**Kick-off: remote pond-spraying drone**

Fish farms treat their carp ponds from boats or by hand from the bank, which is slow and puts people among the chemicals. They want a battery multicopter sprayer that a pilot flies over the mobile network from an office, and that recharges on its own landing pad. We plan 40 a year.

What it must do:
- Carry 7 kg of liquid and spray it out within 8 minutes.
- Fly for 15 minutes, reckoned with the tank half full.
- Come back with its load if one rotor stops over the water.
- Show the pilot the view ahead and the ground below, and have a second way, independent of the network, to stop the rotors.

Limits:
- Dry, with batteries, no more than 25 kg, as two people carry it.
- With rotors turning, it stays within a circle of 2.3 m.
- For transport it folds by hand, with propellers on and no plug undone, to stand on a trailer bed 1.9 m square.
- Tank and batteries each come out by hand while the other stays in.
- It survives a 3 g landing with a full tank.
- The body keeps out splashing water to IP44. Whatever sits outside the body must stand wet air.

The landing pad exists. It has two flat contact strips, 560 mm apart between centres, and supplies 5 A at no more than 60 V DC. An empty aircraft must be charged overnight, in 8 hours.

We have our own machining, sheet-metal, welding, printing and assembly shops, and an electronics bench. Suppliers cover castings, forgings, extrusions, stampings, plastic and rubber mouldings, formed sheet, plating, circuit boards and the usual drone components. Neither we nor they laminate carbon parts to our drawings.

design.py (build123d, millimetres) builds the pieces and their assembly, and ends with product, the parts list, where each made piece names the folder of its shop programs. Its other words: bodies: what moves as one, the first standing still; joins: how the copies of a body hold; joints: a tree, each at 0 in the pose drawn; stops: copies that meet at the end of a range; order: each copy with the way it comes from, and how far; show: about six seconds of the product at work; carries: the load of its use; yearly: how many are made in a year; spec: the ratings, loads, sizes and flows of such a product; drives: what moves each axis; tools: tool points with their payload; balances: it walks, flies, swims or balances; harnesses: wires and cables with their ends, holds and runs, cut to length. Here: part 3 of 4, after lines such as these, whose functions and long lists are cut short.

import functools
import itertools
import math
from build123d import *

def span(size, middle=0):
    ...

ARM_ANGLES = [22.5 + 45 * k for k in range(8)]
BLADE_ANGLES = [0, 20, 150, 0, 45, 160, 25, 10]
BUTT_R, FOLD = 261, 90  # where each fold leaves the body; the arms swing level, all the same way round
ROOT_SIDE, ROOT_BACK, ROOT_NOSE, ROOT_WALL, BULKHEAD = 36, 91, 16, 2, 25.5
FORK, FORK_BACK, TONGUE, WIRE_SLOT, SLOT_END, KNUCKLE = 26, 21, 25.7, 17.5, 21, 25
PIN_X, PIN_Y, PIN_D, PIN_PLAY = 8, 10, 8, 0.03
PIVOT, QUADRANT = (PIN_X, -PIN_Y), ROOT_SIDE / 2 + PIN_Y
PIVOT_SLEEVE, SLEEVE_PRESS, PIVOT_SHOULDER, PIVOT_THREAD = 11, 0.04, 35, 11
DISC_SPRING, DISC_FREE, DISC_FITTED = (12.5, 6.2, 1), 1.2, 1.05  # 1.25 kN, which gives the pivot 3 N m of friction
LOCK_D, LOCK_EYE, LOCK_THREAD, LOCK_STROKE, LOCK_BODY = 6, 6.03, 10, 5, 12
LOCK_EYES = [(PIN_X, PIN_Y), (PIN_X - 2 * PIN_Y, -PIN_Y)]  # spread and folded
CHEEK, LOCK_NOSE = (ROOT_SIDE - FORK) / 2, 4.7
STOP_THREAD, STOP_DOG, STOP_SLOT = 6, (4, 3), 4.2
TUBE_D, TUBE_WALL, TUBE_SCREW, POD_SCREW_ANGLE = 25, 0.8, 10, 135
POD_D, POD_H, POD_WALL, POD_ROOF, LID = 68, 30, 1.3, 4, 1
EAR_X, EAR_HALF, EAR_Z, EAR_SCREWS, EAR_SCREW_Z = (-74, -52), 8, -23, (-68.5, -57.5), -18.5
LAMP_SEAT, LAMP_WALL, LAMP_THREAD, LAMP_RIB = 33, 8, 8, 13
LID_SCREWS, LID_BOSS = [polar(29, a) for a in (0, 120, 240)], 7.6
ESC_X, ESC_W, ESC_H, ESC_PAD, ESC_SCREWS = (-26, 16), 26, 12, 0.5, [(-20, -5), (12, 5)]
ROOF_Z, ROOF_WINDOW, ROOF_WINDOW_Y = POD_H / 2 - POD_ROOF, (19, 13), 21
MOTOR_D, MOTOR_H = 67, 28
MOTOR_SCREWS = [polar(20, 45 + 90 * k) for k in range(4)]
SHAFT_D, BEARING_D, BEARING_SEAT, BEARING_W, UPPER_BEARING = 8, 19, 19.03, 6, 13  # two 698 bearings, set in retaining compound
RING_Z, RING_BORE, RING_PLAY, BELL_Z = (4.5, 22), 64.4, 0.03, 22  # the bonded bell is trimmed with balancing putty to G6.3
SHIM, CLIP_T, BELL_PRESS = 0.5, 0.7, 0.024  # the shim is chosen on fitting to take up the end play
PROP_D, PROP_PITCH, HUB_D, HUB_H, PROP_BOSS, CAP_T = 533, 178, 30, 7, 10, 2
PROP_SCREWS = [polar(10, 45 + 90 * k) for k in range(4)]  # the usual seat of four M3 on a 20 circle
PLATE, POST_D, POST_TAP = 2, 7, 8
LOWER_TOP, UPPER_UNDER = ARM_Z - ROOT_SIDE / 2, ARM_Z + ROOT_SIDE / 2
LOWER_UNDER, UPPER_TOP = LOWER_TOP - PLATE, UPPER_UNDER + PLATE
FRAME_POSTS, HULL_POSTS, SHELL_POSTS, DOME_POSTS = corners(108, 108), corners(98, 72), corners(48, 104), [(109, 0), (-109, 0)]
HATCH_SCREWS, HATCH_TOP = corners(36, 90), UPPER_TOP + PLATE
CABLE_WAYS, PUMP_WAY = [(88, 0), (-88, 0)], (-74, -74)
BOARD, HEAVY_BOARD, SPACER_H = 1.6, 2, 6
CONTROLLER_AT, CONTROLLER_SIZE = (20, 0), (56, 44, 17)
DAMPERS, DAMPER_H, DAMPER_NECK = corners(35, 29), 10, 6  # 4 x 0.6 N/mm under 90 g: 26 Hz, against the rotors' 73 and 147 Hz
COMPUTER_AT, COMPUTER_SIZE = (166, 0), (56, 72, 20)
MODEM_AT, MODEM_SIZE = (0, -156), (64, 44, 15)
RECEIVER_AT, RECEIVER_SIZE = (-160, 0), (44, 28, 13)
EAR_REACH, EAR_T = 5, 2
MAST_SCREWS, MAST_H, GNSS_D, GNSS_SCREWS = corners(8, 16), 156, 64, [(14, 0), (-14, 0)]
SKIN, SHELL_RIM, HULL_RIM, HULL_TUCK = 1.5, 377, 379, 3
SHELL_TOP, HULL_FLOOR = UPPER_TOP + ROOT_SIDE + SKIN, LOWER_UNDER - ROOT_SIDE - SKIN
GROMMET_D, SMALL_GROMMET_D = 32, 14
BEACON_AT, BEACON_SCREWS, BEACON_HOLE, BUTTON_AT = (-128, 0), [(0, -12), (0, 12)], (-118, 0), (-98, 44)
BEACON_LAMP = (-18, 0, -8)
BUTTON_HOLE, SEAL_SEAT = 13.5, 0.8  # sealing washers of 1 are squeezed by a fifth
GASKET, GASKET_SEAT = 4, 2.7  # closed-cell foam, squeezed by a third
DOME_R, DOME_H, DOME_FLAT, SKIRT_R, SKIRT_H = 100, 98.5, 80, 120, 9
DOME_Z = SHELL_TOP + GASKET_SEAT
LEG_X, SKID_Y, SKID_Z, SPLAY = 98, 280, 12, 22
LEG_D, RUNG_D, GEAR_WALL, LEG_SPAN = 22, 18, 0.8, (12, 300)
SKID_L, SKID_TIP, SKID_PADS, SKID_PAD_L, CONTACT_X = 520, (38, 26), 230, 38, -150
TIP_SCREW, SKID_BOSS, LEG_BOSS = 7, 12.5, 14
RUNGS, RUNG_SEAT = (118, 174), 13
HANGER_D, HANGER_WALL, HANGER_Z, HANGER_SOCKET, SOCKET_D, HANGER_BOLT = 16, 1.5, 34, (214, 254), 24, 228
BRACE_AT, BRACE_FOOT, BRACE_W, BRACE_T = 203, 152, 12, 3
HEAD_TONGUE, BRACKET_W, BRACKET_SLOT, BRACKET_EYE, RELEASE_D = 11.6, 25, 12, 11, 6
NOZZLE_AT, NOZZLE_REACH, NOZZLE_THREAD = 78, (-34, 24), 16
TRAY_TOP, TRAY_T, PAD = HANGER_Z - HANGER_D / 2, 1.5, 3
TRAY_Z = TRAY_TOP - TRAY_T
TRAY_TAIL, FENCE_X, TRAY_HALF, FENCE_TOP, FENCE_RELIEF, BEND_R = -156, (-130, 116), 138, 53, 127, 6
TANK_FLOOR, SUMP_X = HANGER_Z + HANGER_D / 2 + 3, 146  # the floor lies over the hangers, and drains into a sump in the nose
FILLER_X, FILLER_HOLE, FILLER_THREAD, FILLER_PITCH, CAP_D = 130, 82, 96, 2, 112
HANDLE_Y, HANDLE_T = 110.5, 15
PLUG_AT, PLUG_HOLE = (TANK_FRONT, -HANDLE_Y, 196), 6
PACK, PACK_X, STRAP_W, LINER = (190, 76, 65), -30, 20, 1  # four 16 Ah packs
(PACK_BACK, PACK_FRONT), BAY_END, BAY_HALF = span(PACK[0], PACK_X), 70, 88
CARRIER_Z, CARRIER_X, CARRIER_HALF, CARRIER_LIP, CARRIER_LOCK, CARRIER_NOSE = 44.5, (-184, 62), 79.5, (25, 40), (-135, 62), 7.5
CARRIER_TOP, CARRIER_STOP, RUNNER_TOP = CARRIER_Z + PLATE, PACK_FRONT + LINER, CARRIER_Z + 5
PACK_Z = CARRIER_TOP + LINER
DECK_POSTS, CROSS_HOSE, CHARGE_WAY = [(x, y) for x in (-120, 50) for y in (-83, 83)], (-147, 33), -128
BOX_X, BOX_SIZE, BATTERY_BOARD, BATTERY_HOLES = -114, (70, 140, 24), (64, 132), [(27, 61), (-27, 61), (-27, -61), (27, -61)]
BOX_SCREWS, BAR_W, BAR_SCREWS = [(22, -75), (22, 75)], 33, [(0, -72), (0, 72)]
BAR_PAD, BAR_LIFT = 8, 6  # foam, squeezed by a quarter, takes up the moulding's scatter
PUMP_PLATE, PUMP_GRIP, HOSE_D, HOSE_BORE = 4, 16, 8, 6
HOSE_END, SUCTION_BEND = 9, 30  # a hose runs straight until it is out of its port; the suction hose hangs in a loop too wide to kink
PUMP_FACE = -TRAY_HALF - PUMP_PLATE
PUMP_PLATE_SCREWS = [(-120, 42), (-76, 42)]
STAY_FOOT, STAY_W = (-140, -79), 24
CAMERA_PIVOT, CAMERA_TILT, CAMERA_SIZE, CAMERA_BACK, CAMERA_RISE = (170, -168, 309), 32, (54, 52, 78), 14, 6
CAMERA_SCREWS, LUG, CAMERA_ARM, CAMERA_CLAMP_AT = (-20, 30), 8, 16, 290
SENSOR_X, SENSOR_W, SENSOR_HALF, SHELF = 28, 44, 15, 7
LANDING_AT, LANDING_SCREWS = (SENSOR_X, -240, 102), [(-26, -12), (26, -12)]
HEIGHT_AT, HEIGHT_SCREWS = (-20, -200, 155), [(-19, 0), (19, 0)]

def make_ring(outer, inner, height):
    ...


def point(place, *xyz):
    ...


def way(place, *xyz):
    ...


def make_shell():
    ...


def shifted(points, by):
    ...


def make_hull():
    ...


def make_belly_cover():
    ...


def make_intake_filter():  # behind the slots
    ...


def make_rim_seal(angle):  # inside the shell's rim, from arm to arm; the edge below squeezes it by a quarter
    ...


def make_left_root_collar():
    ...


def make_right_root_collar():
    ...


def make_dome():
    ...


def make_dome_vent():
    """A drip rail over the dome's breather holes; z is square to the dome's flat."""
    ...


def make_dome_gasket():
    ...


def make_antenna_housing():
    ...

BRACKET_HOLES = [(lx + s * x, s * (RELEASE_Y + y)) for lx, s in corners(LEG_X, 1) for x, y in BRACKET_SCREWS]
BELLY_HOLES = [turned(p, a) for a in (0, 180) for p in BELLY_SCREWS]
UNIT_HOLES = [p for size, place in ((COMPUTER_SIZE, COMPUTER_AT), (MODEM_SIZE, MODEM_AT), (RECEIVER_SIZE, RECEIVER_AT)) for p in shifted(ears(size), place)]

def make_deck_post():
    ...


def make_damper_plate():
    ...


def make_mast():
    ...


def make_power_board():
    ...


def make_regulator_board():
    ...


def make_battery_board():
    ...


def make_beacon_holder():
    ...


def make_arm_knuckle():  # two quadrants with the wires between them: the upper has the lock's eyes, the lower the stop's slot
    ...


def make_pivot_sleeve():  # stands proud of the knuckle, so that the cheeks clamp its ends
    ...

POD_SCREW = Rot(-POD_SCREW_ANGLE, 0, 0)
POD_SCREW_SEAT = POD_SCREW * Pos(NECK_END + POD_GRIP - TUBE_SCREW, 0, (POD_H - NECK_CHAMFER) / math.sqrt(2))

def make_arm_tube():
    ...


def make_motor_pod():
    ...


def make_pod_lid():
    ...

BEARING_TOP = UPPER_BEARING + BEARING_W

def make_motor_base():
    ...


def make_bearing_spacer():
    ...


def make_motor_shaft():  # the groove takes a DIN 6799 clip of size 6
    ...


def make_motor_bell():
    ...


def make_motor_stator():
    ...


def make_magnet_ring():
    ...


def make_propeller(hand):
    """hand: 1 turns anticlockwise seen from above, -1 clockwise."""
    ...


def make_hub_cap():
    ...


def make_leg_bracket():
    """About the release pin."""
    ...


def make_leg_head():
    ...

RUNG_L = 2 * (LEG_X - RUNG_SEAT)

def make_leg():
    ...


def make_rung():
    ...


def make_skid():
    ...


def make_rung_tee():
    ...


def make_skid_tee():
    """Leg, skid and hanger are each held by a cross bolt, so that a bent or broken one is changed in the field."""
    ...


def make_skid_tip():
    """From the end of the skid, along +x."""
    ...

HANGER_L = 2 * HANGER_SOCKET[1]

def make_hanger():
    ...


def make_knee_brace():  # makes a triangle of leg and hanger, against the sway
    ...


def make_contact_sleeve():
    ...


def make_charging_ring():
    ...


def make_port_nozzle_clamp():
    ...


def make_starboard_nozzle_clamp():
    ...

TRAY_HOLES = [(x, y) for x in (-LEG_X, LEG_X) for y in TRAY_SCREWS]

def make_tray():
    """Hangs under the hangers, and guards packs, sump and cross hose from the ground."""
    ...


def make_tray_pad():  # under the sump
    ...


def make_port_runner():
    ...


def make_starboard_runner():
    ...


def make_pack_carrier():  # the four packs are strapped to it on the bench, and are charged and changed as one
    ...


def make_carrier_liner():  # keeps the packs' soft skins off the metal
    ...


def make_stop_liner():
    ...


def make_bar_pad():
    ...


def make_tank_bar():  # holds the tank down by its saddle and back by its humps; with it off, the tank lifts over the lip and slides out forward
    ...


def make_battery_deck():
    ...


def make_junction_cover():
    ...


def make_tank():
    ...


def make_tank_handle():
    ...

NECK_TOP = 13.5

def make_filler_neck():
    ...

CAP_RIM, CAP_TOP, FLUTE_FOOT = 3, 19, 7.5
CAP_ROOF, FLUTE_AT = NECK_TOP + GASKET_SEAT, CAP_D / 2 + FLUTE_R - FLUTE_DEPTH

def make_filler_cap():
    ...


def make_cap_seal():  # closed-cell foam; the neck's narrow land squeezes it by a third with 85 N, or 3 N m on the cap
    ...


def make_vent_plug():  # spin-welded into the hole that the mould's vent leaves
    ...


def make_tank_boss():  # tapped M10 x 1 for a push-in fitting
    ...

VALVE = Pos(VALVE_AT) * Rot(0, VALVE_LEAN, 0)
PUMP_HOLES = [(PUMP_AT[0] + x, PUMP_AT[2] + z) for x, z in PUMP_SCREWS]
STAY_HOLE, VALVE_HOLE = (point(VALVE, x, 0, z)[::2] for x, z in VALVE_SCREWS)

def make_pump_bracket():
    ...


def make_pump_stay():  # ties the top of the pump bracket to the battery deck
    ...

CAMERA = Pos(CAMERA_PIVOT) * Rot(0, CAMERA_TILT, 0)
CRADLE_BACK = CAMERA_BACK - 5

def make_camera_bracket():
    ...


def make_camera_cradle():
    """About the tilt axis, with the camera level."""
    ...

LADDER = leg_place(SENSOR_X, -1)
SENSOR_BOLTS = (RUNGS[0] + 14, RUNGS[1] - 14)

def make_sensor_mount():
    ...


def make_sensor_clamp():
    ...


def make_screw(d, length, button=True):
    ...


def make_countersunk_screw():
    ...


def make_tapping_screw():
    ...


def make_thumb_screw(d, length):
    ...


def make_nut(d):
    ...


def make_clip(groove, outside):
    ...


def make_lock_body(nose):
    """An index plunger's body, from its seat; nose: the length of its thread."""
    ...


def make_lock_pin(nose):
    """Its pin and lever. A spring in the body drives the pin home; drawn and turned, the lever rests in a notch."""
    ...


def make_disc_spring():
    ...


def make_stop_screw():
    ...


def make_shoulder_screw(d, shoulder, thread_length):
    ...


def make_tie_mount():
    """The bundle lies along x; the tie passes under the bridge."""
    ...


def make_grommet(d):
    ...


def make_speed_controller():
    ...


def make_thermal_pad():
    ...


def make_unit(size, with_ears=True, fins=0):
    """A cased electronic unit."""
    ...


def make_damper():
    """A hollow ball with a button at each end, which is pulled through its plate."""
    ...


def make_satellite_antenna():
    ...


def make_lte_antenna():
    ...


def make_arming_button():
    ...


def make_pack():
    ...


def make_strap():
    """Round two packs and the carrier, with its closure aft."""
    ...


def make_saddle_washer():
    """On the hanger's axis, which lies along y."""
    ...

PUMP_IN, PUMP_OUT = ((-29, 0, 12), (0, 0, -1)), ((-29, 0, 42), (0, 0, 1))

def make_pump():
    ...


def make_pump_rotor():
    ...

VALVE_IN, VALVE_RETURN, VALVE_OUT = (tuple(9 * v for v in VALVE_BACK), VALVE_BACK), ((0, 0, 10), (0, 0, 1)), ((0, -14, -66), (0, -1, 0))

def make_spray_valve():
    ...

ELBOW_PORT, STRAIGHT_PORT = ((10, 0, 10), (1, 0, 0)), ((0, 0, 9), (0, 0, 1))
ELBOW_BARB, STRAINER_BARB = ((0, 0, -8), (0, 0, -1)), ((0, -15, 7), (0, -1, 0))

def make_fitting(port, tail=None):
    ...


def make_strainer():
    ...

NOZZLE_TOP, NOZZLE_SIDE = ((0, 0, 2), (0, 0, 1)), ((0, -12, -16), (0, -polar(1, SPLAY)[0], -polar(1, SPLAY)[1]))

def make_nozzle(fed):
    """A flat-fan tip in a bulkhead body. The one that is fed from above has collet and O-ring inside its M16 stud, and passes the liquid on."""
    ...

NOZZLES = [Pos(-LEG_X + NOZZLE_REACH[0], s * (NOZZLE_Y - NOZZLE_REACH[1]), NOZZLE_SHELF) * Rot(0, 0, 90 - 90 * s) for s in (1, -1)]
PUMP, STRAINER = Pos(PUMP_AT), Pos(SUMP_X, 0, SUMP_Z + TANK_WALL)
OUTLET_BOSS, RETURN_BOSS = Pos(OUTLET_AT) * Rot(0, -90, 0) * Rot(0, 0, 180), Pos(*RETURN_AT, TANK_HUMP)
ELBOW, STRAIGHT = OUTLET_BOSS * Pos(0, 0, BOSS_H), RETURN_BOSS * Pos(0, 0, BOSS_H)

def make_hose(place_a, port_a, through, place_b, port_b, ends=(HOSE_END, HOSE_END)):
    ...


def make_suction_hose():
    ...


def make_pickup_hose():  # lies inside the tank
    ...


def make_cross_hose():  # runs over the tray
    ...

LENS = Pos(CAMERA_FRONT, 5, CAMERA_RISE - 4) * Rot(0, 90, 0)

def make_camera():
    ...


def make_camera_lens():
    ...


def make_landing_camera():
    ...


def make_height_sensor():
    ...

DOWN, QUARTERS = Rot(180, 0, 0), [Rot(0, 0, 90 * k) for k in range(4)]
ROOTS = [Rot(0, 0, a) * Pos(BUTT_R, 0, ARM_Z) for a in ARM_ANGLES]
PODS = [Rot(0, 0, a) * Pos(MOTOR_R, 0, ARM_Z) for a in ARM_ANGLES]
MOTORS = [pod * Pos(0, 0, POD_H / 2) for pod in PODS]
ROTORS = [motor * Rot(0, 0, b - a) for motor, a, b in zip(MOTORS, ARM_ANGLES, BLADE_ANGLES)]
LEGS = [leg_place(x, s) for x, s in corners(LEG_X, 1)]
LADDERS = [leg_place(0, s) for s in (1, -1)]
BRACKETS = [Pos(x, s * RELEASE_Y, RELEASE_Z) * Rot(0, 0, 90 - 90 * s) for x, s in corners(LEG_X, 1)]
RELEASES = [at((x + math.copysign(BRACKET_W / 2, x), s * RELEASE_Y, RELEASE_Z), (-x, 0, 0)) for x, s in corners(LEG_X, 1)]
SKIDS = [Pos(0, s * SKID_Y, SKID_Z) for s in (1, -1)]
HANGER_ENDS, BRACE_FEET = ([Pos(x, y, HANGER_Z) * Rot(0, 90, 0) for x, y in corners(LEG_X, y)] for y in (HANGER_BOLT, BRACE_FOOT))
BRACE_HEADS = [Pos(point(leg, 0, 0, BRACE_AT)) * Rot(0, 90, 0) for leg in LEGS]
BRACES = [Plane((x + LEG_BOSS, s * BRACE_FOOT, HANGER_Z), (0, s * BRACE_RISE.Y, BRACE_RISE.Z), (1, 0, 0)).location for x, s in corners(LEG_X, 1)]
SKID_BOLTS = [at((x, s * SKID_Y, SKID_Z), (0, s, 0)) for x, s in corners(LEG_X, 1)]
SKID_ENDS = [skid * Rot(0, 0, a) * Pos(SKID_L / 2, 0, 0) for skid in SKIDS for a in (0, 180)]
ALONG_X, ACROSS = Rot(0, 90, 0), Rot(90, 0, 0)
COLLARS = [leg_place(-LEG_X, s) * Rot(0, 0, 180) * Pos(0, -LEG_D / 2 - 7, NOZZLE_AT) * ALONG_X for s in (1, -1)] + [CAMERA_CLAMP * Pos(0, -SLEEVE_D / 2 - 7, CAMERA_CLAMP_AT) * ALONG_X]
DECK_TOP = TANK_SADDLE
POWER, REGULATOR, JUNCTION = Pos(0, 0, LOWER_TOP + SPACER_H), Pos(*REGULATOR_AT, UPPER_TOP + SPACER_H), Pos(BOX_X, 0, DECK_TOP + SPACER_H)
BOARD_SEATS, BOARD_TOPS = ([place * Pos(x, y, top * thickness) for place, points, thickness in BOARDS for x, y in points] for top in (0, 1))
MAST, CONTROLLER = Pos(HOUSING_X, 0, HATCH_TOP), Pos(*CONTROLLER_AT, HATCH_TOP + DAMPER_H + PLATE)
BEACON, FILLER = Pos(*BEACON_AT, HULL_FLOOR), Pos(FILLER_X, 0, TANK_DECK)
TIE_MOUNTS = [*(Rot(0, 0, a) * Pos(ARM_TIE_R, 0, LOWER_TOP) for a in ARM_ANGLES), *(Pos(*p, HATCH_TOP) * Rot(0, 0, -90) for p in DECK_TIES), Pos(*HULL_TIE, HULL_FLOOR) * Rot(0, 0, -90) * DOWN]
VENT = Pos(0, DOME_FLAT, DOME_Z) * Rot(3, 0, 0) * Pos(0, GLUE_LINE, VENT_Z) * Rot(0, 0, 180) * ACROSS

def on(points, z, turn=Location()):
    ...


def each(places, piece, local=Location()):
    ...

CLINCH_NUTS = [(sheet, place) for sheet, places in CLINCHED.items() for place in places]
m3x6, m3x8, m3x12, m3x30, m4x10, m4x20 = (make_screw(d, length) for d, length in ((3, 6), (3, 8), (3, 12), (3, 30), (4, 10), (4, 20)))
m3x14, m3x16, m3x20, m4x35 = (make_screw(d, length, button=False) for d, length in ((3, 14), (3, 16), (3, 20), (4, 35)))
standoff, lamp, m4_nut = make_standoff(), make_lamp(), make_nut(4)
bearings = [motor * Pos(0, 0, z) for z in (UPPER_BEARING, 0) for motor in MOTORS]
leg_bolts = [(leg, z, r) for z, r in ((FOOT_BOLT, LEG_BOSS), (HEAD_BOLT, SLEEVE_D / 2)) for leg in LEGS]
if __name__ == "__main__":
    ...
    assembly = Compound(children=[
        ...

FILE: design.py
        *each(on(FRAME_POSTS, LOWER_UNDER, DOWN) + on(FRAME_POSTS, UPPER_TOP) + on(HULL_POSTS, LOWER_TOP) + on(SHELL_POSTS + DOME_POSTS, UPPER_UNDER, DOWN), m3x8),  # Standoff screw
        *each(ROOTS, make_arm_knuckle()),  # Arm knuckle
        *each(ROOTS, make_pivot_sleeve(), Pos(*PIVOT, -FORK / 2)),  # Pivot sleeve
        *each(ROOTS, make_shoulder_screw(PIN_D, PIVOT_SHOULDER, PIVOT_THREAD), Pos(*PIVOT, ROOT_SIDE / 2) * DOWN),  # Pivot screw
        *each(ROOTS, make_disc_spring(), Pos(*PIVOT, -ROOT_SIDE / 2) * DOWN),  # Disc spring
        *each(ROOTS, make_nut(6), Pos(*PIVOT, -ROOT_SIDE / 2 - DISC_FITTED) * DOWN),  # Pivot nut
        *each(ROOTS, make_stop_screw(), Pos(*LOCK_EYES[0], -ROOT_SIDE / 2) * DOWN),  # Stop screw
        *each(ROOTS, make_lock_body(LOCK_NOSE), Pos(*LOCK_EYES[0], ROOT_SIDE / 2)),  # Lock body
        *each(ROOTS, make_lock_pin(LOCK_NOSE), Pos(*LOCK_EYES[0], ROOT_SIDE / 2)),  # Lock pin
        *each(ROOTS, make_arm_tube(), Pos(KNUCKLE, 0, 0)),  # Arm tube
        *each(ROOTS, make_screw(3, 4), Pos(KNUCKLE + TUBE_SCREW, TUBE_D / 2, 0) * Rot(-90, 0, 0)),  # Tube screw
        *each(PODS, m3x6, POD_SCREW_SEAT),  # Pod screw
        *each(PODS, make_motor_pod()),  # Motor pod
        *each([pod * Pos(x, -EAR_HALF, EAR_SCREW_Z) * ACROSS for pod in PODS for x in EAR_SCREWS], m3x16),  # Pod clamp screw
        *each(PODS, make_pod_lid(), Pos(0, 0, -POD_H / 2 - LID)),  # Pod lid
        *each([pod * place for pod in PODS for place in on(LID_SCREWS, -POD_H / 2 - LID, DOWN)], m3x6),  # Lid screw
        *each(PODS, make_thermal_pad(), Pos(0, 0, ROOF_Z)),  # Thermal pad
        *each(PODS, make_speed_controller(), Pos(0, 0, ROOF_Z - ESC_PAD)),  # Speed controller
        *each([pod * place for pod in PODS for place in on(ESC_SCREWS, ROOF_Z - ESC_PAD - ESC_H, DOWN)], m3x16),  # Controller screw
        *each(PODS[:4], lamp, Pos(LAMP_SEAT, 0, 0) * ALONG_X),  # Red lamp
        BEACON * Pos(BEACON_LAMP) * Rot(0, -90, 0) * lamp,  # Red lamp-5
        BEACON * Pos(BEACON_LAMP) * ALONG_X * Pos(0, 0, 3) * make_nut(8),  # Lamp nut-1
        *each(PODS[4:], lamp, Pos(LAMP_SEAT, 0, 0) * ALONG_X),  # Green lamp
        *each(MOTORS, make_motor_base()),  # Motor base
        *each([pod * place for pod in PODS for place in on(MOTOR_SCREWS, ROOF_Z, DOWN)], make_countersunk_screw()),  # Motor screw
        *each(MOTORS, make_motor_stator()),  # Motor stator
        *each(bearings, make_ring(BEARING_D, 12, BEARING_W)),  # Bearing outer ring
        *each(bearings, make_ring(11.5, SHAFT_D, BEARING_W)),  # Bearing inner ring
        *each(MOTORS, make_bearing_spacer(), Pos(0, 0, BEARING_W)),  # Bearing spacer
        *each(ROTORS, make_motor_shaft()),  # Motor shaft
        *each(ROTORS, make_motor_bell()),  # Motor bell
        *each(ROTORS, make_magnet_ring()),  # Magnet ring
        *each(ROTORS, make_ring(11, SHAFT_D + 0.1, BELL_Z - BEARING_TOP), Pos(0, 0, BEARING_TOP)),  # Bell spacer
        *each(ROTORS, make_ring(11, SHAFT_D + 0.1, SHIM), Pos(0, 0, -SHIM)),  # Shaft shim
        *each(MOTORS, make_clip(6, 12), Pos(0, 0, -SHIM - CLIP_T) * Rot(0, 0, 180)),  # Shaft clip
        *each(ROTORS[0::2], make_propeller(1), Pos(0, 0, MOTOR_H)),  # Propeller CCW
        *each(ROTORS[1::2], make_propeller(-1), Pos(0, 0, MOTOR_H)),  # Propeller CW
        *each(ROTORS, make_hub_cap(), Pos(0, 0, MOTOR_H + HUB_H)),  # Hub cap
        *each([rotor * place for rotor in ROTORS for place in on(PROP_SCREWS, MOTOR_H + HUB_H + CAP_T)], m3x14),  # Hub screw
        make_shell(),  # Shell-1
        make_hull(),  # Hull-1
        *each(QUARTERS[::2], make_belly_cover()),  # Belly cover
        *each(QUARTERS[::2], make_intake_filter()),  # Intake filter
        *each(QUARTERS, make_rim_seal(0)),  # Lobe seal
        *each(QUARTERS, make_rim_seal(45)),  # Waist seal
        *each(QUARTERS, make_left_root_collar()),  # Left root collar
        *each(QUARTERS, make_right_root_collar(), QUARTERS[1]),  # Right root collar
        *each(on(SHELL_POSTS, SHELL_TOP + SEAL_SEAT) + on(HULL_POSTS, HULL_FLOOR - SEAL_SEAT, DOWN) + on(BELLY_HOLES, LOWER_UNDER - 3, DOWN), m3x8),  # Cover screw
        Pos(*CABLE_WAYS[1], HULL_FLOOR) * make_grommet(GROMMET_D),  # Grommet-1
        *each(on([PUMP_WAY, CABLE_WAYS[0]], HULL_FLOOR), make_grommet(SMALL_GROMMET_D)),  # Small grommet
        *each(TIE_MOUNTS, make_tie_mount()),  # Tie mount
        Pos(0, 0, SHELL_TOP) * make_dome_gasket(),  # Dome gasket-1
        Pos(0, 0, DOME_Z) * make_dome(),  # Dome-1
        *each([VENT, Rot(0, 0, 180) * VENT], make_dome_vent()),  # Dome vent
        Pos(0, 0, DOME_Z) * make_antenna_housing(),  # Antenna housing-1
        *each(on(SHELL_POSTS, SHELL_TOP) + on(HULL_POSTS, HULL_FLOOR, DOWN) + on(DOME_POSTS, DOME_Z + SKIRT_H), make_ring(9, 3.2, 1)),  # Sealing washer
        *each(on(DOME_POSTS, DOME_Z + SKIRT_H + SEAL_SEAT), make_thumb_screw(3, 8)),  # Dome screw
        BEACON * make_beacon_holder(),  # Beacon holder-1
        *each(on(shifted(BEACON_SCREWS, BEACON_AT), HULL_FLOOR + SKIN), make_tapping_screw()),  # Beacon screw
        Pos(*BUTTON_AT, HULL_FLOOR) * DOWN * make_arming_button(),  # Arming button-1
        POWER * make_power_board(),  # Power board-1
        REGULATOR * make_regulator_board(),  # Regulator board-1
        JUNCTION * make_battery_board(),  # Battery board-1
        *each(BOARD_SEATS, make_ring(6, 3.2, SPACER_H), Pos(0, 0, -SPACER_H)),  # Board spacer
        *each(BOARD_TOPS, m3x12),  # Board screw
        *each(on(shifted(DAMPERS, CONTROLLER_AT), HATCH_TOP), make_damper()),  # Damper
        CONTROLLER * Pos(0, 0, -PLATE) * make_damper_plate(),  # Damper plate-1
        CONTROLLER * make_unit(CONTROLLER_SIZE, with_ears=False),  # Flight controller-1
        Pos(*COMPUTER_AT, UPPER_TOP) * make_unit(COMPUTER_SIZE, fins=10),  # Computer-1
        Pos(*MODEM_AT, UPPER_TOP) * make_unit(MODEM_SIZE),  # LTE modem-1
        Pos(*RECEIVER_AT, UPPER_TOP) * make_unit(RECEIVER_SIZE),  # Backup receiver-1
        *each(on(UNIT_HOLES, UPPER_TOP + EAR_T), m3x6),  # Unit screw
        *each([MAST * place for place in on(MAST_SCREWS, 3)], m3x8),  # Mast screw
        MAST * make_mast(),  # Mast-1
        MAST * Pos(0, 0, MAST_H) * make_satellite_antenna(),  # Satellite antenna-1
        *each([MAST * place for place in on(GNSS_SCREWS, MAST_H - 3, DOWN)], m3x8),  # Antenna screw
        *each([MAST * Pos(-1.5, y, 58) for y in (-12, 12)], make_lte_antenna()),  # LTE antenna
        *each(BRACKETS, make_leg_bracket()),  # Leg bracket
        *each(on(BRACKET_HOLES, LOWER_TOP), m4x10),  # Bracket screw
        *each(RELEASES, make_shoulder_screw(RELEASE_D, BRACKET_W, 9.5)),  # Release pin
        *each(RELEASES, make_nut(5), Pos(0, 0, BRACKET_W)),  # Release nut
        *each(LEGS, make_leg_head()),  # Leg head
        *each(LEGS, make_leg(), Pos(0, 0, LEG_SPAN[0])),  # Leg
        *each([leg * Rot(0, 0, 180 * (1 - k % 2)) for k, leg in enumerate(LEGS)], make_rung_tee()),  # Rung tee
        *each([ladder * Pos(-RUNG_L / 2, 0, z) * ALONG_X for ladder in LADDERS for z in RUNGS], make_rung()),  # Rung
        *each(LEGS, make_skid_tee()),  # Skid tee
        *each([leg * Pos(0, r, z) * Rot(-90, 0, 0) for leg, z, r in leg_bolts], m4x35),  # Leg bolt
        *each([leg * Pos(0, -r, z) * ACROSS for leg, z, r in leg_bolts], m4_nut),  # Leg nut
        *each(SKIDS, make_skid(), Pos(-SKID_L / 2, 0, 0) * ALONG_X),  # Skid
        *each(SKID_BOLTS, m3x30, Pos(0, 0, SKID_BOSS)),  # Skid bolt
        *each(SKID_BOLTS, make_nut(3), Pos(0, 0, -SKID_BOSS) * DOWN),  # Skid nut
        *each(SKID_ENDS, make_skid_tip()),  # Skid tip
        *each(SKID_ENDS, make_tapping_screw(), Pos(-TIP_SCREW, 0, RUNG_D / 2)),  # Tip screw
        *each([skid * Pos(x - SKID_PAD_L / 2, 0, 0) * ALONG_X for skid in SKIDS for x in (SKID_PADS, -SKID_PADS)], make_ring(2 * SKID_Z, RUNG_D - 0.5, SKID_PAD_L)),  # Skid pad
        *each(SKIDS, make_contact_sleeve(), Pos(CONTACT_X - 18, 0, 0) * ALONG_X),  # Contact sleeve
        *each(SKIDS, make_charging_ring(), Pos(CONTACT_X - 15, 0, 0) * ALONG_X),  # Charging ring
        *each([Pos(x, HANGER_L / 2, HANGER_Z) * ACROSS for x in (-LEG_X, LEG_X)], make_hanger()),  # Hanger
        *each(HANGER_ENDS, m4x35, Pos(0, 0, LEG_BOSS)),  # Hanger bolt
        *each(BRACES, make_knee_brace()),  # Knee brace
        *each(BRACE_FEET, make_saddle_washer()),  # Saddle washer
        *each(BRACE_FEET, m4x35, Pos(0, 0, LEG_BOSS + BRACE_T)),  # Hanger bolt
        *each(BRACE_HEADS, make_screw(4, 40, button=False), Pos(0, 0, LEG_BOSS + BRACE_T)),  # Brace bolt
        *each(HANGER_ENDS, m4_nut, Pos(0, 0, -LEG_BOSS) * DOWN),  # Hanger nut
        *each(BRACE_FEET, m4_nut, Pos(0, 0, -HANGER_D / 2) * DOWN),  # Hanger nut
        *each(BRACE_HEADS, m4_nut, Pos(0, 0, -LEG_BOSS) * DOWN),  # Brace nut
        make_tray(),  # Tray-1
        *each(on(TRAY_HOLES, HANGER_Z + HANGER_D / 2), make_screw(3, 20)),  # Tray screw
        Pos(SUMP_X, 0, TRAY_TOP) * make_tray_pad(),  # Tray pad-1
        make_port_runner(),  # Port runner-1
        make_starboard_runner(),  # Starboard runner-1
        *each(on(DECK_POSTS, RUNNER_TOP), make_deck_post()),  # Deck post
        *each(on(DECK_POSTS, TRAY_Z, DOWN), m3x30),  # Runner screw
        *each(on(DECK_POSTS, DECK_TOP), m3x8),  # Deck screw
        Pos(0, 0, DECK_TOP - PLATE) * make_battery_deck(),  # Battery deck-1
        Pos(0, 0, DECK_TOP + BAR_LIFT) * make_tank_bar(),  # Tank bar-1
        *each(on([(0, -HANDLE_Y), (0, HANDLE_Y)], DECK_TOP + (BAR_LIFT - BAR_PAD) / 2), make_bar_pad()),  # Bar pad
        *each(on(BAR_SCREWS, DECK_TOP), make_ring(8, 3.2, BAR_LIFT)),  # Bar spacer
        *each(on(BAR_SCREWS, DECK_TOP + BAR_LIFT + PLATE), make_thumb_screw(3, 12)),  # Bar screw
        Pos(BOX_X, 0, DECK_TOP) * make_junction_cover(),  # Junction cover-1
        *each(on(shifted(BOX_SCREWS, (BOX_X, 0)), DECK_TOP + 2.5), m3x6),  # Junction screw
        make_pack_carrier(),  # Pack carrier-1

        Pos(0, 0, CARRIER_TOP) * make_carrier_liner(),  # Carrier liner-1
        Pos(PACK_FRONT, 0, CARRIER_TOP + CARRIER_LIP[1] / 2 + 2) * ALONG_X * make_stop_liner(),  # Stop liner-1
        *each([Pos(PACK_X, y, PACK_Z + k * PACK[2]) for k in (0, 1) for y in span(PACK[1])], make_pack()),  # Battery
        *each([Pos(0, y, 0) for y in span(PACK[1])], make_strap()),  # Pack strap
        Pos(*CARRIER_LOCK, CARRIER_TOP) * make_lock_body(CARRIER_NOSE),  # Carrier lock-1
        Pos(*CARRIER_LOCK, CARRIER_TOP) * Rot(0, 0, 90) * make_lock_pin(CARRIER_NOSE),  # Carrier pin-1
        Pos(*CARRIER_LOCK, CARRIER_Z) * DOWN * make_nut(10),  # Carrier nut-1
        make_tank(),  # Tank-1
        *each([Pos(0, y + HANDLE_T / 2, 0) * ACROSS for y in (-HANDLE_Y, HANDLE_Y)], make_tank_handle()),  # Tank handle
        FILLER * make_filler_neck(),  # Filler neck-1
        FILLER * make_filler_cap(),  # Filler cap-1
        FILLER * Pos(0, 0, CAP_ROOF - GASKET) * make_cap_seal(),  # Cap seal-1
        *each([OUTLET_BOSS, RETURN_BOSS], make_tank_boss()),  # Tank boss
        Pos(PLUG_AT) * ALONG_X * make_vent_plug(),  # Vent plug-1
        ELBOW * make_fitting(ELBOW_PORT, ELBOW_BARB),  # Outlet elbow-1
        STRAINER * make_strainer(),  # Strainer-1
        make_pickup_hose(),  # Pickup hose-1
        STRAIGHT * make_fitting(STRAIGHT_PORT),  # Return fitting-1
        Pos(0, -TRAY_HALF, 0) * ACROSS * make_pump_bracket(),  # Pump bracket-1
        make_pump_stay(),  # Pump stay-1
        Pos(*STAY_FOOT, DECK_TOP + PLATE) * m3x6,  # Stay screw-1
        *each([Pos(x, TRAY_T - TRAY_HALF, z) * Rot(-90, 0, 0) for x, z in PUMP_PLATE_SCREWS], make_screw(4, 6)),  # Fence screw
        PUMP * make_pump(),  # Pump-1
        PUMP * make_pump_rotor(),  # Pump rotor-1
        VALVE * make_spray_valve(),  # Spray valve-1
        *each([Pos(x, PUMP_FACE - PUMP_GRIP, z) * ACROSS for x, z in [*PUMP_HOLES, VALVE_HOLE]], m4x20),  # Pump screw
        Pos(STAY_HOLE[0], PUMP_FACE - PUMP_GRIP, STAY_HOLE[1]) * ACROSS * make_screw(4, 30),  # Stay bolt-1
        Pos(STAY_HOLE[0], PLATE - TRAY_HALF, STAY_HOLE[1]) * Rot(-90, 0, 0) * m4_nut,  # Stay nut-1
        make_port_nozzle_clamp(),  # Port nozzle clamp-1
        make_starboard_nozzle_clamp(),  # Starboard nozzle clamp-1
        NOZZLES[0] * make_nozzle(fed=False),  # Port nozzle-1
        NOZZLES[1] * make_nozzle(fed=True),  # Starboard nozzle-1
        *each(NOZZLES, make_ring(22, NOZZLE_THREAD + 0.2, 1), Pos(0, 0, SHELF)),  # Nozzle washer
        *each(NOZZLES, make_nut(NOZZLE_THREAD), Pos(0, 0, SHELF + SEAL_SEAT)),  # Nozzle nut
        *each(COLLARS, m3x20, Pos(0, 0, 7)),  # Collar screw
        *each(COLLARS, make_nut(3), Pos(0, 0, -7) * DOWN),  # Collar nut
        make_suction_hose(),  # Suction hose-1
        make_hose(PUMP, PUMP_OUT, [(-224, -163, 165)], VALVE, VALVE_IN),  # Pressure hose-1
        make_hose(VALVE, VALVE_RETURN, [(-124, -141, 284), (-100, -131, 302)], STRAIGHT, STRAIGHT_PORT),  # Return hose-1
        make_hose(VALVE, VALVE_OUT, [(-160, -216, 143)], NOZZLES[1], NOZZLE_TOP, (HOSE_END, 18)),  # Nozzle hose-1
        make_cross_hose(),  # Cross hose-1
        make_camera_bracket(),  # Camera bracket-1
        CAMERA * make_camera_cradle(),  # Camera cradle-1
        CAMERA * make_camera(),  # Camera-1
        CAMERA * LENS * make_camera_lens(),  # Camera lens-1
        *each([CAMERA * Pos(CRADLE_BACK, 5, z) * Rot(0, -90, 0) for z in CAMERA_SCREWS], make_screw(3, 10)),  # Camera screw
        CAMERA * Pos(0, 0.7, 0) * ACROSS * make_ring(16, 5.3, 1.2),  # Friction washer-1
        CAMERA * Pos(0, -0.5 - CAMERA_ARM, 0) * ACROSS * make_thumb_screw(5, 30),  # Tilt screw-1
        CAMERA * Pos(0, LUG - 2.5, 0) * Rot(-90, 0, 0) * make_nut(5),  # Tilt nut-1
        make_sensor_mount(),  # Sensor mount-1
        make_sensor_clamp(),  # Sensor clamp-1
        *each([LADDER * Pos(0, SENSOR_HALF, z) * Rot(-90, 0, 0) for z in SENSOR_BOLTS], m4x35),  # Sensor bolt
        *each([LADDER * Pos(0, -SENSOR_HALF, z) * ACROSS for z in SENSOR_BOLTS], m4_nut),  # Sensor nut
        Pos(LANDING_AT) * make_landing_camera(),  # Landing camera-1
        Pos(HEIGHT_AT) * make_height_sensor(),  # Height sensor-1
        *each(on(shifted(LANDING_SCREWS, LANDING_AT), LANDING_AT[2] + SHELF) + on(shifted(HEIGHT_SCREWS, HEIGHT_AT), HEIGHT_AT[2] + SHELF), m3x12),  # Sensor screw
    ])

# ---------------------------------------------------------------- product

AL, AL7, AL5, STEEL = "aluminium 6061-T6", "aluminium 7075-T6", "aluminium 5052-H32", "stainless steel 303"
BLACK, WHITE, DARK, HOSE_BLUE = "#1e2026 anodised", "white plastic", "#24262c plastic", "#a9cdee plastic"
MADE = {
    "Lower plate": (AL, BLACK), "Upper plate": (AL, BLACK), "Root clevis": (AL7, BLACK), "Standoff": (AL, "aluminium"), "Dome post": (AL, "aluminium"), "Deck post": (AL, BLACK),
    "Arm knuckle": (AL, BLACK), "Pivot sleeve": ("phosphor bronze", "bronze"), "Arm tube": (AL7, BLACK), "Motor pod": (AL, BLACK), "Pod lid": (AL5, BLACK),
    "Motor base": (AL, "aluminium"), "Bearing spacer": (AL, "aluminium"), "Motor shaft": (STEEL, "stainless steel"), "Motor bell": (AL, BLACK), "Hub cap": (AL7, BLACK),
    "Shell": ("ASA", WHITE), "Hull": ("ASA", WHITE), "Belly cover": ("PA12", DARK), "Dome": ("ASA", WHITE), "Dome gasket": ("foam", "black rubber"), "Dome vent": ("PA12", DARK),
    "Antenna housing": ("PA12", WHITE), "Beacon holder": ("PA12", DARK), "Mast": ("PA12", DARK), "Damper plate": (AL5, BLACK),
    "Power board": ("FR4", "green plastic"), "Regulator board": ("FR4", "green plastic"), "Battery board": ("FR4", "green plastic"),
    "Leg bracket": (AL, BLACK), "Leg head": (AL, BLACK), "Leg": (AL7, BLACK), "Rung": (AL7, BLACK), "Skid": (AL7, BLACK), "Rung tee": ("PA12", DARK), "Skid tee": ("PA12", DARK), "Skid tip": ("PA12", DARK),
    "Contact sleeve": ("PVC", DARK), "Charging ring": ("brass C360", "#303238 black nickel"), "Hanger": (AL, BLACK), "Tray": (AL, BLACK), "Tray pad": ("rubber EPDM", "black rubber"),
    "Battery deck": (AL, BLACK), "Tank bar": (AL, BLACK), "Junction cover": ("PA12", WHITE), "Pack carrier": (AL5, BLACK), "Knee brace": (AL, BLACK),
    "Tank": ("HDPE", WHITE), "Tank handle": ("HDPE", WHITE), "Filler neck": ("HDPE", WHITE), "Filler cap": ("PP", "#2f45b5 plastic"), "Cap seal": ("foam", "black rubber"), "Tank boss": ("HDPE", WHITE),
    "Pump bracket": (AL, BLACK), "Port nozzle clamp": ("PA12", DARK), "Starboard nozzle clamp": ("PA12", DARK),
    "Camera bracket": ("PA12", DARK), "Camera cradle": ("PA12", DARK), "Sensor mount": ("PA12", DARK),
    "Avionics deck": (AL, BLACK), "Pump stay": (AL5, BLACK), "Bar pad": ("foam", "black rubber"), "Cable bush": ("foam", "black rubber"), "Sensor clamp": ("PA12", DARK), "Vent plug": ("HDPE", WHITE),
    "Port runner": ("PA12", WHITE), "Starboard runner": ("PA12", WHITE), "Left root collar": ("PA12", DARK), "Right root collar": ("PA12", DARK),
    "Carrier liner": ("rubber EPDM", "black rubber"), "Stop liner": ("rubber EPDM", "black rubber"),
}
STANDARD = {
    "ISO7380 M3x4": ["Tube screw"], "ISO7380 M3x6": ["Lid screw", "Pod screw", "Unit screw", "Hatch screw", "Stay screw", "Junction screw"], "CLINCH M3": ["Clinch nut"],
    "ISO7380 M3x8": ["Standoff screw", "Antenna screw", "Deck screw", "Cover screw", "Mast screw"], "ISO7380 M3x10": ["Camera screw"], "ISO7380 M3x12": ["Board screw", "Sensor screw"],
    "ISO7380 M3x20": ["Tray screw"], "ISO7380 M3x30": ["Skid bolt", "Runner screw"],
    "ISO7380 M4x6": ["Fence screw"], "ISO7380 M4x10": ["Root screw", "Bracket screw"], "ISO7380 M4x20": ["Pump screw"], "ISO7380 M4x30": ["Stay bolt"], "ISO10642 M4x8": ["Motor screw"],
    "ISO4762 M3x14": ["Hub screw"], "ISO4762 M3x16": ["Pod clamp screw", "Controller screw"], "ISO4762 M3x20": ["Collar screw"], "ISO4762 M4x35": ["Leg bolt", "Sensor bolt", "Hanger bolt"], "ISO4762 M4x40": ["Brace bolt"],
    "ISO10511 M3": ["Collar nut", "Skid nut"], "ISO10511 M4": ["Leg nut", "Sensor nut", "Stay nut", "Hanger nut", "Brace nut"], "ISO7040 M5": ["Tilt nut", "Release nut"], "ISO7040 M6": ["Pivot nut"],
    "ISO4035 M8": ["Lamp nut"], "ISO4035 M10x1": ["Carrier nut"], "TAPPING 2.9x9.5": ["Beacon screw", "Tip screw"], "DIN6799 6": ["Shaft clip"], "BEARING 698": ["Bearing outer ring", "Bearing inner ring"],
}


def thread(d, a, b, male=False, pitch=None):
    return {"male": male, "d": d, "pitch": pitch or {3: 0.5, 4: 0.7, 5: 0.8, 6: 1, 8: 1.25}[d], "from": list(a), "to": list(b)}


def bought(name, grams, finish="black plastic", material="ABS", **more):
    return {"bought": name, "grams": grams, "finish": finish, "material": material, **more}


def standard(size):
    """Screws, nuts and clips are stainless for the weather; screws come with a patch against the shaking."""
    kind = size.split()[0]
    name = size + " stainless" * kind.startswith(("ISO", "TAPPING")) + " with nylon patch" * (kind in ("ISO7380", "ISO4762", "ISO10642"))
    return {"bought": name} if kind == "BEARING" else {"bought": name, "finish": "stainless steel"}


MOTOR_KIT = "frameless brushless outrunner motor kit 6012, 24 slots 28 poles, 170 rpm/V, 44.4 V 1500 W"
PUMP_UNIT = "diaphragm pump with brushless motor and driver, 12 V 20 W, 2.5 L/min, 3 bar"
CAMERA_UNIT = "full HD USB camera IP66, 5 V 1.5 W"
ARM_LOCK = "spring index plunger with lever and rest position, M10 x 1, pin 6"
CARRIER_LATCH = ARM_LOCK + ", for a lock nut"
LAMP_THREADS = [thread(LAMP_THREAD, (0, 0, 0), (0, 0, -LAMP_WALL), male=True)]
FITTING_THREADS, NOZZLE_THREADS = [thread(10, (0, 0, 0), (0, 0, -6), True, 1)], [thread(NOZZLE_THREAD, (0, 0, 0), (0, 0, 16), True, 1.5)]
pieces = {
    **{name: {"folder": name.lower().replace(" ", "_"), "material": material, "finish": finish} for name, (material, finish) in MADE.items()},
    **{name: standard(size) for size, names in STANDARD.items() for name in names},
    "Grommet": bought("rubber grommet 32 x 27", 2, "black rubber", "rubber EPDM"),
    "Small grommet": bought("rubber grommet 14 x 9", 1, "black rubber", "rubber EPDM"),
    "Intake filter": bought("self-adhesive water-repellent vent fleece 120 x 28", 1, material="fabric", flexible=True),
    **{name: bought(f"self-adhesive closed-cell foam tape 4 x 2, {length} long", 0.2, "black rubber", "foam", flexible=True) for name, length in (("Lobe seal", 166), ("Waist seal", 175))},
    "Tie mount": bought("self-adhesive cable tie mount 12 x 12", 0.3, material="PA6"),
    "Lock body": bought(ARM_LOCK, 8, "blackened steel", STEEL, threads=[thread(LOCK_THREAD, (0, 0, 0), (0, 0, -LOCK_NOSE), True, 1)]),
    "Lock pin": bought(ARM_LOCK, 12, "blackened steel", STEEL),
    "Pivot screw": bought("shoulder screw ISO 7379 8 x 35, M6", 21, "blackened steel", "stainless steel 304", threads=[thread(6, (0, 0, PIVOT_SHOULDER), (0, 0, PIVOT_SHOULDER + PIVOT_THREAD), male=True)]),
    "Disc spring": bought(f"disc spring 12.5 x 6.2 x 1, free height {DISC_FREE}", 0.7, "stainless steel", "stainless spring steel 301"),
    "Stop screw": bought("dog-point set screw ISO 4028 M6x8 with locking patch", 1.2, "stainless steel", "stainless steel 304", threads=[thread(STOP_THREAD, (0, 0, 0), (0, 0, -CHEEK), male=True)]),
    "Bar spacer": bought("aluminium spacer 8 x 3.2 x 6", 1, BLACK, AL),
    "Release pin": bought("shoulder screw ISO 7379 6 x 25, M5", 9, "blackened steel", "stainless steel 304", threads=[thread(5, (0, 0, BRACKET_W), (0, 0, BRACKET_W + 9.5), male=True)]),
    "Thermal pad": bought("thermal pad 42 x 26 x 0.5", 1, "grey rubber", "silicone"),
    "Speed controller": bought("potted sensorless speed controller 12S 50 V 40 A with lamp output", 32, BLACK, AL),
    "Red lamp": bought("LED lamp red 12 V 0.5 W, M8", 3, "#ff3030 plastic", "PC", threads=LAMP_THREADS),
    "Green lamp": bought("LED lamp green 12 V 0.5 W, M8", 3, "#50f0a0 plastic", "PC", threads=LAMP_THREADS),
    "Motor stator": bought(MOTOR_KIT, 175, "copper", "electrical steel M270-35A"),
    "Magnet ring": bought(MOTOR_KIT, 62, "blackened steel", "mild steel S235"),
    "Bell spacer": bought("spacer ring 8 x 11 x 3", 1, "stainless steel", "stainless steel 304"),
    "Shaft shim": bought("shim washer 8 x 11 x 0.5", 0.2, "stainless steel", "stainless steel 304"),
    "Propeller CCW": bought("carbon propeller 21 x 7 inch, CCW", 58, "#3a3d45 plastic", "PA6-GF30"),
    "Propeller CW": bought("carbon propeller 21 x 7 inch, CW", 58, "#3a3d45 plastic", "PA6-GF30"),
    "Dome screw": bought("knurled thumb screw M3x8", 2, BLACK, AL, threads=[thread(3, (0, 0, 0), (0, 0, -8), male=True)]),
    "Bar screw": bought("knurled thumb screw M3x12 with nylon patch", 6, "stainless steel", STEEL, threads=[thread(3, (0, 0, 0), (0, 0, -12), male=True)]),
    "Carrier lock": bought(CARRIER_LATCH, 9, "blackened steel", STEEL, threads=[thread(LOCK_THREAD, (0, 0, 0), (0, 0, -CARRIER_NOSE), True, 1)]),
    "Carrier pin": bought(CARRIER_LATCH, 13, "blackened steel", STEEL),
    "Saddle washer": bought("saddle washer for tube 16, 4.2 x 12 x 6", 0.8, material="PA6-GF30"),
    "Strainer": bought("weighted foot strainer 28, 50 mesh, barb for hose 6", 30, "stainless steel", "stainless steel 316"),
    "Nozzle nut": bought("bulkhead lock nut M16 x 1.5", 1.5, material="PA6-GF30", threads=[thread(NOZZLE_THREAD, (0, 0, 0), (0, 0, 5), pitch=1.5)]),
    "Tilt screw": bought("knurled thumb screw M5x30", 18, "blackened steel", "stainless steel 304", threads=[thread(5, (0, 0, 0), (0, 0, -30), male=True)]),
    "Friction washer": bought("rubber washer 5 x 16 x 1.2", 0.2, "black rubber", "rubber EPDM"),
    "Sealing washer": bought("rubber washer 3 x 9 x 1", 0.1, "black rubber", "rubber EPDM"),
    "Nozzle washer": bought("rubber washer 16 x 22 x 1", 0.2, "black rubber", "rubber EPDM"),
    "Arming button": bought("sealed snap-in push button, 5 V 50 mA", 4),
    "Board spacer": bought("nylon spacer 6 x 3.2 x 6", 0.2, WHITE, "PA6"),
    "Damper": bought("hollow silicone damping ball 13 x 10, 30 Shore A, 0.6 N/mm", 0.7, "grey rubber", "silicone"),
    "Flight controller": bought("flight controller with two inertial units and barometer, 5 V 2.5 W", 60),
    "Computer": bought("companion computer in a finned case, 5 V 4 W", 95, BLACK, AL),
    "LTE modem": bought("4G LTE modem, USB, 5 V 1.5 W", 45),
    "Backup receiver": bought("2.4 GHz radio receiver with motor cut, 5 V 0.5 W", 15),
    "Satellite antenna": bought("GNSS antenna and receiver with compass, 5 V 0.5 W", 45, threads=[thread(3, (x, y, 0), (x, y, 6)) for x, y in GNSS_SCREWS]),
    "LTE antenna": bought("self-adhesive flexible LTE antenna 90 x 17", 2, material="PET"),
    "Skid pad": bought("rubber skid sleeve 17.5 x 24 x 38", 9, "black rubber", "rubber EPDM"),
    "Battery": bought("lithium polymer battery 6S 22.2 V 16 Ah with protection, balancer and thermistor", 1900, "#c8ccd2 plastic"),
    "Pack strap": bought("hook-and-loop strap 20 x 700", 12, material="fabric", flexible=True),
    "Outlet elbow": bought("self-sealing push-in elbow M10x1 to 8 with captive seal and dip-tube barb", 9, material="acetal (POM)", threads=FITTING_THREADS),
    "Return fitting": bought("push-in fitting M10x1 to 8 with captive seal", 6, material="acetal (POM)", threads=FITTING_THREADS),
    "Pump": bought(PUMP_UNIT, 240, material="PA6-GF30"), "Pump rotor": bought(PUMP_UNIT, 60, "steel", "steel C45"),
    "Spray valve": bought("solenoid valve 12 V 4 W with 3 bar relief, push-in 8", 85, material="PA6-GF30"),
    "Port nozzle": bought("flat-fan nozzle 80 degrees in an M16 push-in bulkhead elbow", 20, material="acetal (POM)", threads=NOZZLE_THREADS),
    "Starboard nozzle": bought("flat-fan nozzle 80 degrees in an M16 push-in bulkhead tee", 20, material="acetal (POM)", threads=NOZZLE_THREADS),
    **{f"{name} hose": bought(f"PU hose 8 x 6, {length} long", round(0.026 * length), colour, "TPU", flexible=True, tube=HOSE_D)
       for name, length, colour in (("Pickup", 380, HOSE_BLUE), ("Suction", 130, HOSE_BLUE), ("Pressure", 170, HOSE_BLUE), ("Return", 195, HOSE_BLUE), ("Nozzle", 135, "black plastic"), ("Cross", 445, HOSE_BLUE))},
    "Camera": bought(CAMERA_UNIT, 140, WHITE, "ASA", threads=[thread(3, (CAMERA_BACK, 5, z), (CAMERA_BACK + 6, 5, z)) for z in CAMERA_SCREWS]),
    "Camera lens": bought(CAMERA_UNIT, 10, material="PC"),
    "Landing camera": bought("downward USB landing camera IP66, 5 V 1 W", 70, material="ASA", threads=[thread(3, (x, y, 0), (x, y, -6)) for x, y in LANDING_SCREWS]),
    "Height sensor": bought("laser height sensor 12 m IP65, 5 V 0.6 W", 15, material="PC", threads=[thread(3, (x, y, 0), (x, y, -6)) for x, y in HEIGHT_SCREWS]),
}
pieces["Filler neck"]["threads"] = [thread(FILLER_THREAD, (0, 0, NECK_TOP), (0, 0, 6), True, FILLER_PITCH)]
pieces["Filler cap"]["threads"] = [thread(FILLER_THREAD, (0, 0, CAP_RIM), (0, 0, CAP_ROOF - GASKET), False, FILLER_PITCH)]

UP, BELOW, FORE, AFT, PORT, STARBOARD = (0, 0, 1), (0, 0, -1), (1, 0, 0), (-1, 0, 0), (0, 1, 0), (0, -1, 0)
ARMS = range(1, len(ARM_ANGLES) + 1)


def some(name, first, last=None):
    return [f"{name}-{k}" for k in range(first, (last or first) + 1)]


def of_arm(name, n, count=1):
    return some(name, count * (n - 1) + 1, count * n)


def put(copies, side=None, travel=40, **more):
    return {"put": [copies] if isinstance(copies, str) else copies, **({"from": side, "travel": travel} if side else {}), **more}


def group(name, *steps):
    return {"group": name, "steps": list(steps)}


def propeller(n):
    return f"Propeller {'CCW' if n % 2 else 'CW'}-{(n + 1) // 2}"


def lamp_of(n):
    return f"Red lamp-{n}" if n <= 4 else f"Green lamp-{n - 4}"


def collar_of(n):
    return f"{'Left' if n % 2 else 'Right'} root collar-{(n + 1) // 2}"


def bearing(k):
    return [f"Bearing outer ring-{k}", f"Bearing inner ring-{k}"]


def parked(n):
    """The rotor's angle with its blades along the arm."""
    return (ARM_ANGLES[n - 1] - BLADE_ANGLES[n - 1]) * (1 if n % 2 else -1) % 180


def room_to_fold(n):
    """An arm folds right in once the three ahead of it have been started, with their blades laid along the arms."""
    row = [(n - 1 - k) % len(ARMS) + 1 for k in range(5)]
    return {f"rotor {k}": parked(k) for k in row} | {f"lock {k}": LOCK_STROKE for k in row[:4]} | {f"fold {k}": angle for k, angle in zip(row[3:0:-1], (25, 50, 75))}


bodies, joins, joints, stops, drives = {"frame": ["Lower plate-1"]}, [], [], [], []
for n, root, pod in zip(ARMS, ROOTS, PODS):
    bodies[f"arm {n}"] = [*(f"{name}-{n}" for name in ("Arm knuckle", "Pivot sleeve", "Arm tube", "Tube screw", "Motor pod", "Pod screw", "Pod lid", "Thermal pad", "Speed controller", "Motor base", "Motor stator", "Bearing spacer")), lamp_of(n),
                          f"Bearing outer ring-{n}", f"Bearing outer ring-{n + 8}",
                          *of_arm("Pod clamp screw", n, 2), *of_arm("Lid screw", n, 3), *of_arm("Controller screw", n, 2), *of_arm("Motor screw", n, 4)]
    bodies[f"rotor {n}"] = [*(f"{name}-{n}" for name in ("Motor bell", "Motor shaft", "Magnet ring", "Bell spacer", "Shaft shim", "Shaft clip", "Hub cap")), propeller(n),
                            f"Bearing inner ring-{n}", f"Bearing inner ring-{n + 8}", *of_arm("Hub screw", n, 4)]
    bodies[f"lock {n}"] = [f"Lock pin-{n}"]
    joins += [[f"{a}-{n}", f"{b}-{n}", how] for a, b, how in (
        ("Cable bush", "Root clevis", "press"), ("Pivot sleeve", "Arm knuckle", "press"), ("Arm tube", "Arm knuckle", "glue"), ("Motor pod", "Arm tube", "clamp"),
        ("Motor stator", "Motor base", "glue"), ("Magnet ring", "Motor bell", "glue"), ("Motor shaft", "Motor bell", "press"))]
    joins.append([collar_of(n), f"Root clevis-{n}", "glue"])
    joins += [[f"Bearing {ring} ring-{k}", f"{seat}-{n}", how] for ring, seat, how in (("outer", "Motor base", "glue"), ("inner", "Motor shaft", "press"))
              for k in (n, n + 8)]
    joints += [
        {"name": f"lock {n}", "type": "slide", "on": "frame", "moves": f"lock {n}", "at": point(root, *LOCK_EYES[0], ROOT_SIDE / 2), "axis": UP, "range": [0, LOCK_STROKE]},
        {"name": f"fold {n}", "type": "hinge", "on": "frame", "moves": f"arm {n}", "at": point(root, *PIVOT, 0), "axis": BELOW, "range": [0, FOLD],
         "after": room_to_fold(n), "holds_by": [f"Lock pin-{n}", f"Arm knuckle-{n}"]},  # the pin snaps in at both ends; the pivot's friction is more than the rotor's torque, so nothing rattles
        {"name": f"rotor {n}", "type": "hinge", "on": f"arm {n}", "moves": f"rotor {n}", "at": point(pod, 0, 0, POD_H), "axis": UP if n % 2 else BELOW}]
    stops += [{"joint": f"fold {n}", "at": end, "between": [f"Arm knuckle-{n}", f"Stop screw-{n}"]} for end in (0, FOLD)]
    stops += [{"joint": f"lock {n}", "at": end, "between": [f"Lock pin-{n}", f"Lock body-{n}"]} for end in (0, LOCK_STROKE)]
    drives.append({"joint": f"rotor {n}", "by": [f"Motor stator-{n}", f"Magnet ring-{n}"], "rated": 1.2, "peak": 2.2, "speed": 6 * 6300})

bodies |= {"camera": ["Camera cradle-1", "Camera-1", "Camera lens-1", *some("Camera screw", 1, 2), "Tilt screw-1", "Tilt nut-1"], "pump shaft": ["Pump rotor-1"], "cap": ["Filler cap-1", "Cap seal-1"],
           "carrier pin": ["Carrier pin-1"]}
joints += [
    {"name": "camera tilt", "type": "hinge", "on": "frame", "moves": "camera", "at": CAMERA_PIVOT, "axis": PORT, "range": [-CAMERA_TILT, 90 - CAMERA_TILT], "holds_by": ["Friction washer-1", "Camera cradle-1"]},
    {"name": "pump", "type": "hinge", "on": "frame", "moves": "pump shaft", "at": point(PUMP, 0, 0, 60), "axis": UP},
    {"name": "carrier lock", "type": "slide", "on": "frame", "moves": "carrier pin", "at": (*CARRIER_LOCK, CARRIER_TOP), "axis": UP, "range": [0, LOCK_STROKE]},
    {"name": "cap", "type": "screw", "on": "frame", "moves": "cap", "at": point(FILLER, 0, 0, 9), "axis": UP, "pitch": FILLER_PITCH, "range": [0, 2340], "comes_out": True}]
stops += [{"joint": "camera tilt", "at": end, "between": ["Camera cradle-1", "Camera bracket-1"]} for end in (-CAMERA_TILT, 90 - CAMERA_TILT)]
stops += [{"joint": "carrier lock", "at": end, "between": ["Carrier pin-1", "Carrier lock-1"]} for end in (0, LOCK_STROKE)]
drives.append({"joint": "pump", "by": ["Pump-1", "Pump rotor-1"], "rated": 0.05, "peak": 0.12, "speed": 6 * 3000})
for k in range(1, 5):
    side = (k + 1) // 2
    joins += [[f"Leg-{k}", f"{name}-{k}", "glue"] for name in ("Leg head", "Rung tee")]
    joins += [[f"Rung-{2 * side - j}", f"Rung tee-{k}", "glue"] for j in (0, 1)]
    joins.append([f"Skid pad-{k}", f"Skid-{side}", "press"])
for k in (1, 2):
    joins += [[f"Contact sleeve-{k}", f"Skid-{k}", "glue"], [f"Charging ring-{k}", f"Contact sleeve-{k}", "glue"], [f"Small grommet-{k}", "Hull-1", "snap"], [f"Dome vent-{k}", "Dome-1", "glue"],
              [f"LTE antenna-{k}", "Mast-1", "glue"], [f"Tank handle-{k}", "Tank-1", "weld"], [f"Tank boss-{k}", "Tank-1", "weld"], [f"Intake filter-{k}", f"Belly cover-{k}", "glue"]]
    joins += [[f"Pack strap-{k}", held, "tie"] for held in ("Pack carrier-1", f"Battery-{k}", f"Battery-{k + 2}")]  # closed by hook and loop
joins += [[f"Tie mount-{k}", base, "glue"] for k, base in enumerate(["Lower plate-1"] * 8 + ["Avionics deck-1"] * 2 + ["Hull-1"], 1)] + [["Grommet-1", "Hull-1", "snap"]]
RIM_SEALS = some("Lobe seal", 1, 4) + some("Waist seal", 1, 4)
joins += [[seal, "Shell-1", "glue"] for seal in RIM_SEALS]
joins += [["Tray pad-1", "Tray-1", "glue"], ["Carrier liner-1", "Pack carrier-1", "glue"], ["Stop liner-1", "Pack carrier-1", "glue"]]
joins += [[copy, "Tank bar-1", "glue"] for copy in some("Bar pad", 1, 2) + some("Bar spacer", 1, 2)]
joins += [[f"Clinch nut-{k}", f"{sheet}-1", "press"] for k, (sheet, _) in enumerate(CLINCH_NUTS, 1)]
joins += [[damper, plate, "snap"] for damper in some("Damper", 1, 4) for plate in ("Avionics deck-1", "Damper plate-1")]
joins += [["Vent plug-1", "Tank-1", "weld"], ["Antenna housing-1", "Dome-1", "glue"], ["Dome gasket-1", "Shell-1", "glue"], ["Flight controller-1", "Damper plate-1", "glue"], ["Filler neck-1", "Tank-1", "weld"],
          ["Cap seal-1", "Filler cap-1", "snap"], ["Arming button-1", "Hull-1", "snap"], ["Port nozzle clamp-1", "Leg-2", "clamp"], ["Starboard nozzle clamp-1", "Leg-3", "clamp"],
          ["Camera bracket-1", "Leg head-4", "clamp"]]
LOCKED_THREADS = [*((lamp_of(n), f"Motor pod-{n}") for n in ARMS), *((f"Lock body-{n}", f"Root clevis-{n}") for n in ARMS), ("Lamp nut-1", "Red lamp-5")]
joins += [[a, b, "glue"] for a, b in LOCKED_THREADS]  # screwed, with thread locker against the shaking
HOSES = {"Suction": ("Outlet elbow", "Pump"), "Pressure": ("Pump", "Spray valve"), "Return": ("Spray valve", "Return fitting"),
         "Nozzle": ("Spray valve", "Starboard nozzle"), "Cross": ("Starboard nozzle", "Port nozzle")}
TANK_HOSES = ("Suction", "Return")
joins += [[f"{hose} hose-1", f"{port}-1", "press"] for hose, ports in HOSES.items() for port in ports]  # toothed collets grip the hoses, and O-rings seal them
joins += [["Pickup hose-1", barbed, "press"] for barbed in ("Outlet elbow-1", "Strainer-1")]


def clinched(sheet):
    return [put(f"{sheet}-1"), *(put(f"Clinch nut-{k}", way(place, *UP), 10) for k, (name, place) in enumerate(CLINCH_NUTS, 1) if name == sheet)]


def arm_steps(n):
    out, side = way(ROOTS[n - 1], *FORE), way(ROOTS[n - 1], *STARBOARD)
    return [
        group(f"bell {n}", put(f"Motor bell-{n}"), put(f"Motor shaft-{n}", UP), put([f"Magnet ring-{n}", f"Bell spacer-{n}"], BELOW)),
        group(f"motor {n}", put(f"Motor base-{n}"), put(bearing(n), BELOW), put(f"Motor stator-{n}", UP),
              put(f"@bell {n}", UP),  # a tube anvil backs the upper inner ring through the open bore
              put(f"Bearing spacer-{n}", BELOW), put(bearing(n + 8), BELOW),  # pressed on by both rings, with the shaft's head on the anvil
              put(f"Shaft shim-{n}", BELOW), put(f"Shaft clip-{n}", out)),
        group(f"boom {n}", put(f"Arm knuckle-{n}"), put(f"Pivot sleeve-{n}", UP), put(f"Arm tube-{n}", out, 60), put(f"Motor pod-{n}", out, 60), put(f"Tube screw-{n}", way(ROOTS[n - 1], *PORT)),
              put(f"Pod screw-{n}", way(PODS[n - 1] * POD_SCREW, *UP)), put(of_arm("Pod clamp screw", n, 2), side), put(f"@motor {n}", UP), put(of_arm("Motor screw", n, 4), BELOW), put(f"Thermal pad-{n}", BELOW),
              put(f"Speed controller-{n}", BELOW), put(of_arm("Controller screw", n, 2), BELOW), put(lamp_of(n), out)),
        put(f"@boom {n}", out, 45), put(f"Pivot screw-{n}", UP, 50), put(f"Disc spring-{n}", BELOW, 15), put(f"Pivot nut-{n}", BELOW, 15), put(f"Stop screw-{n}", BELOW, 15),
        put([f"Lock body-{n}", f"Lock pin-{n}"], UP, 15), put(f"Cable bush-{n}", path=[way(ROOTS[n - 1], -12, 0, 0), (0, 0, 40)]), put(f"Pod lid-{n}", BELOW), put(of_arm("Lid screw", n, 3), BELOW)]
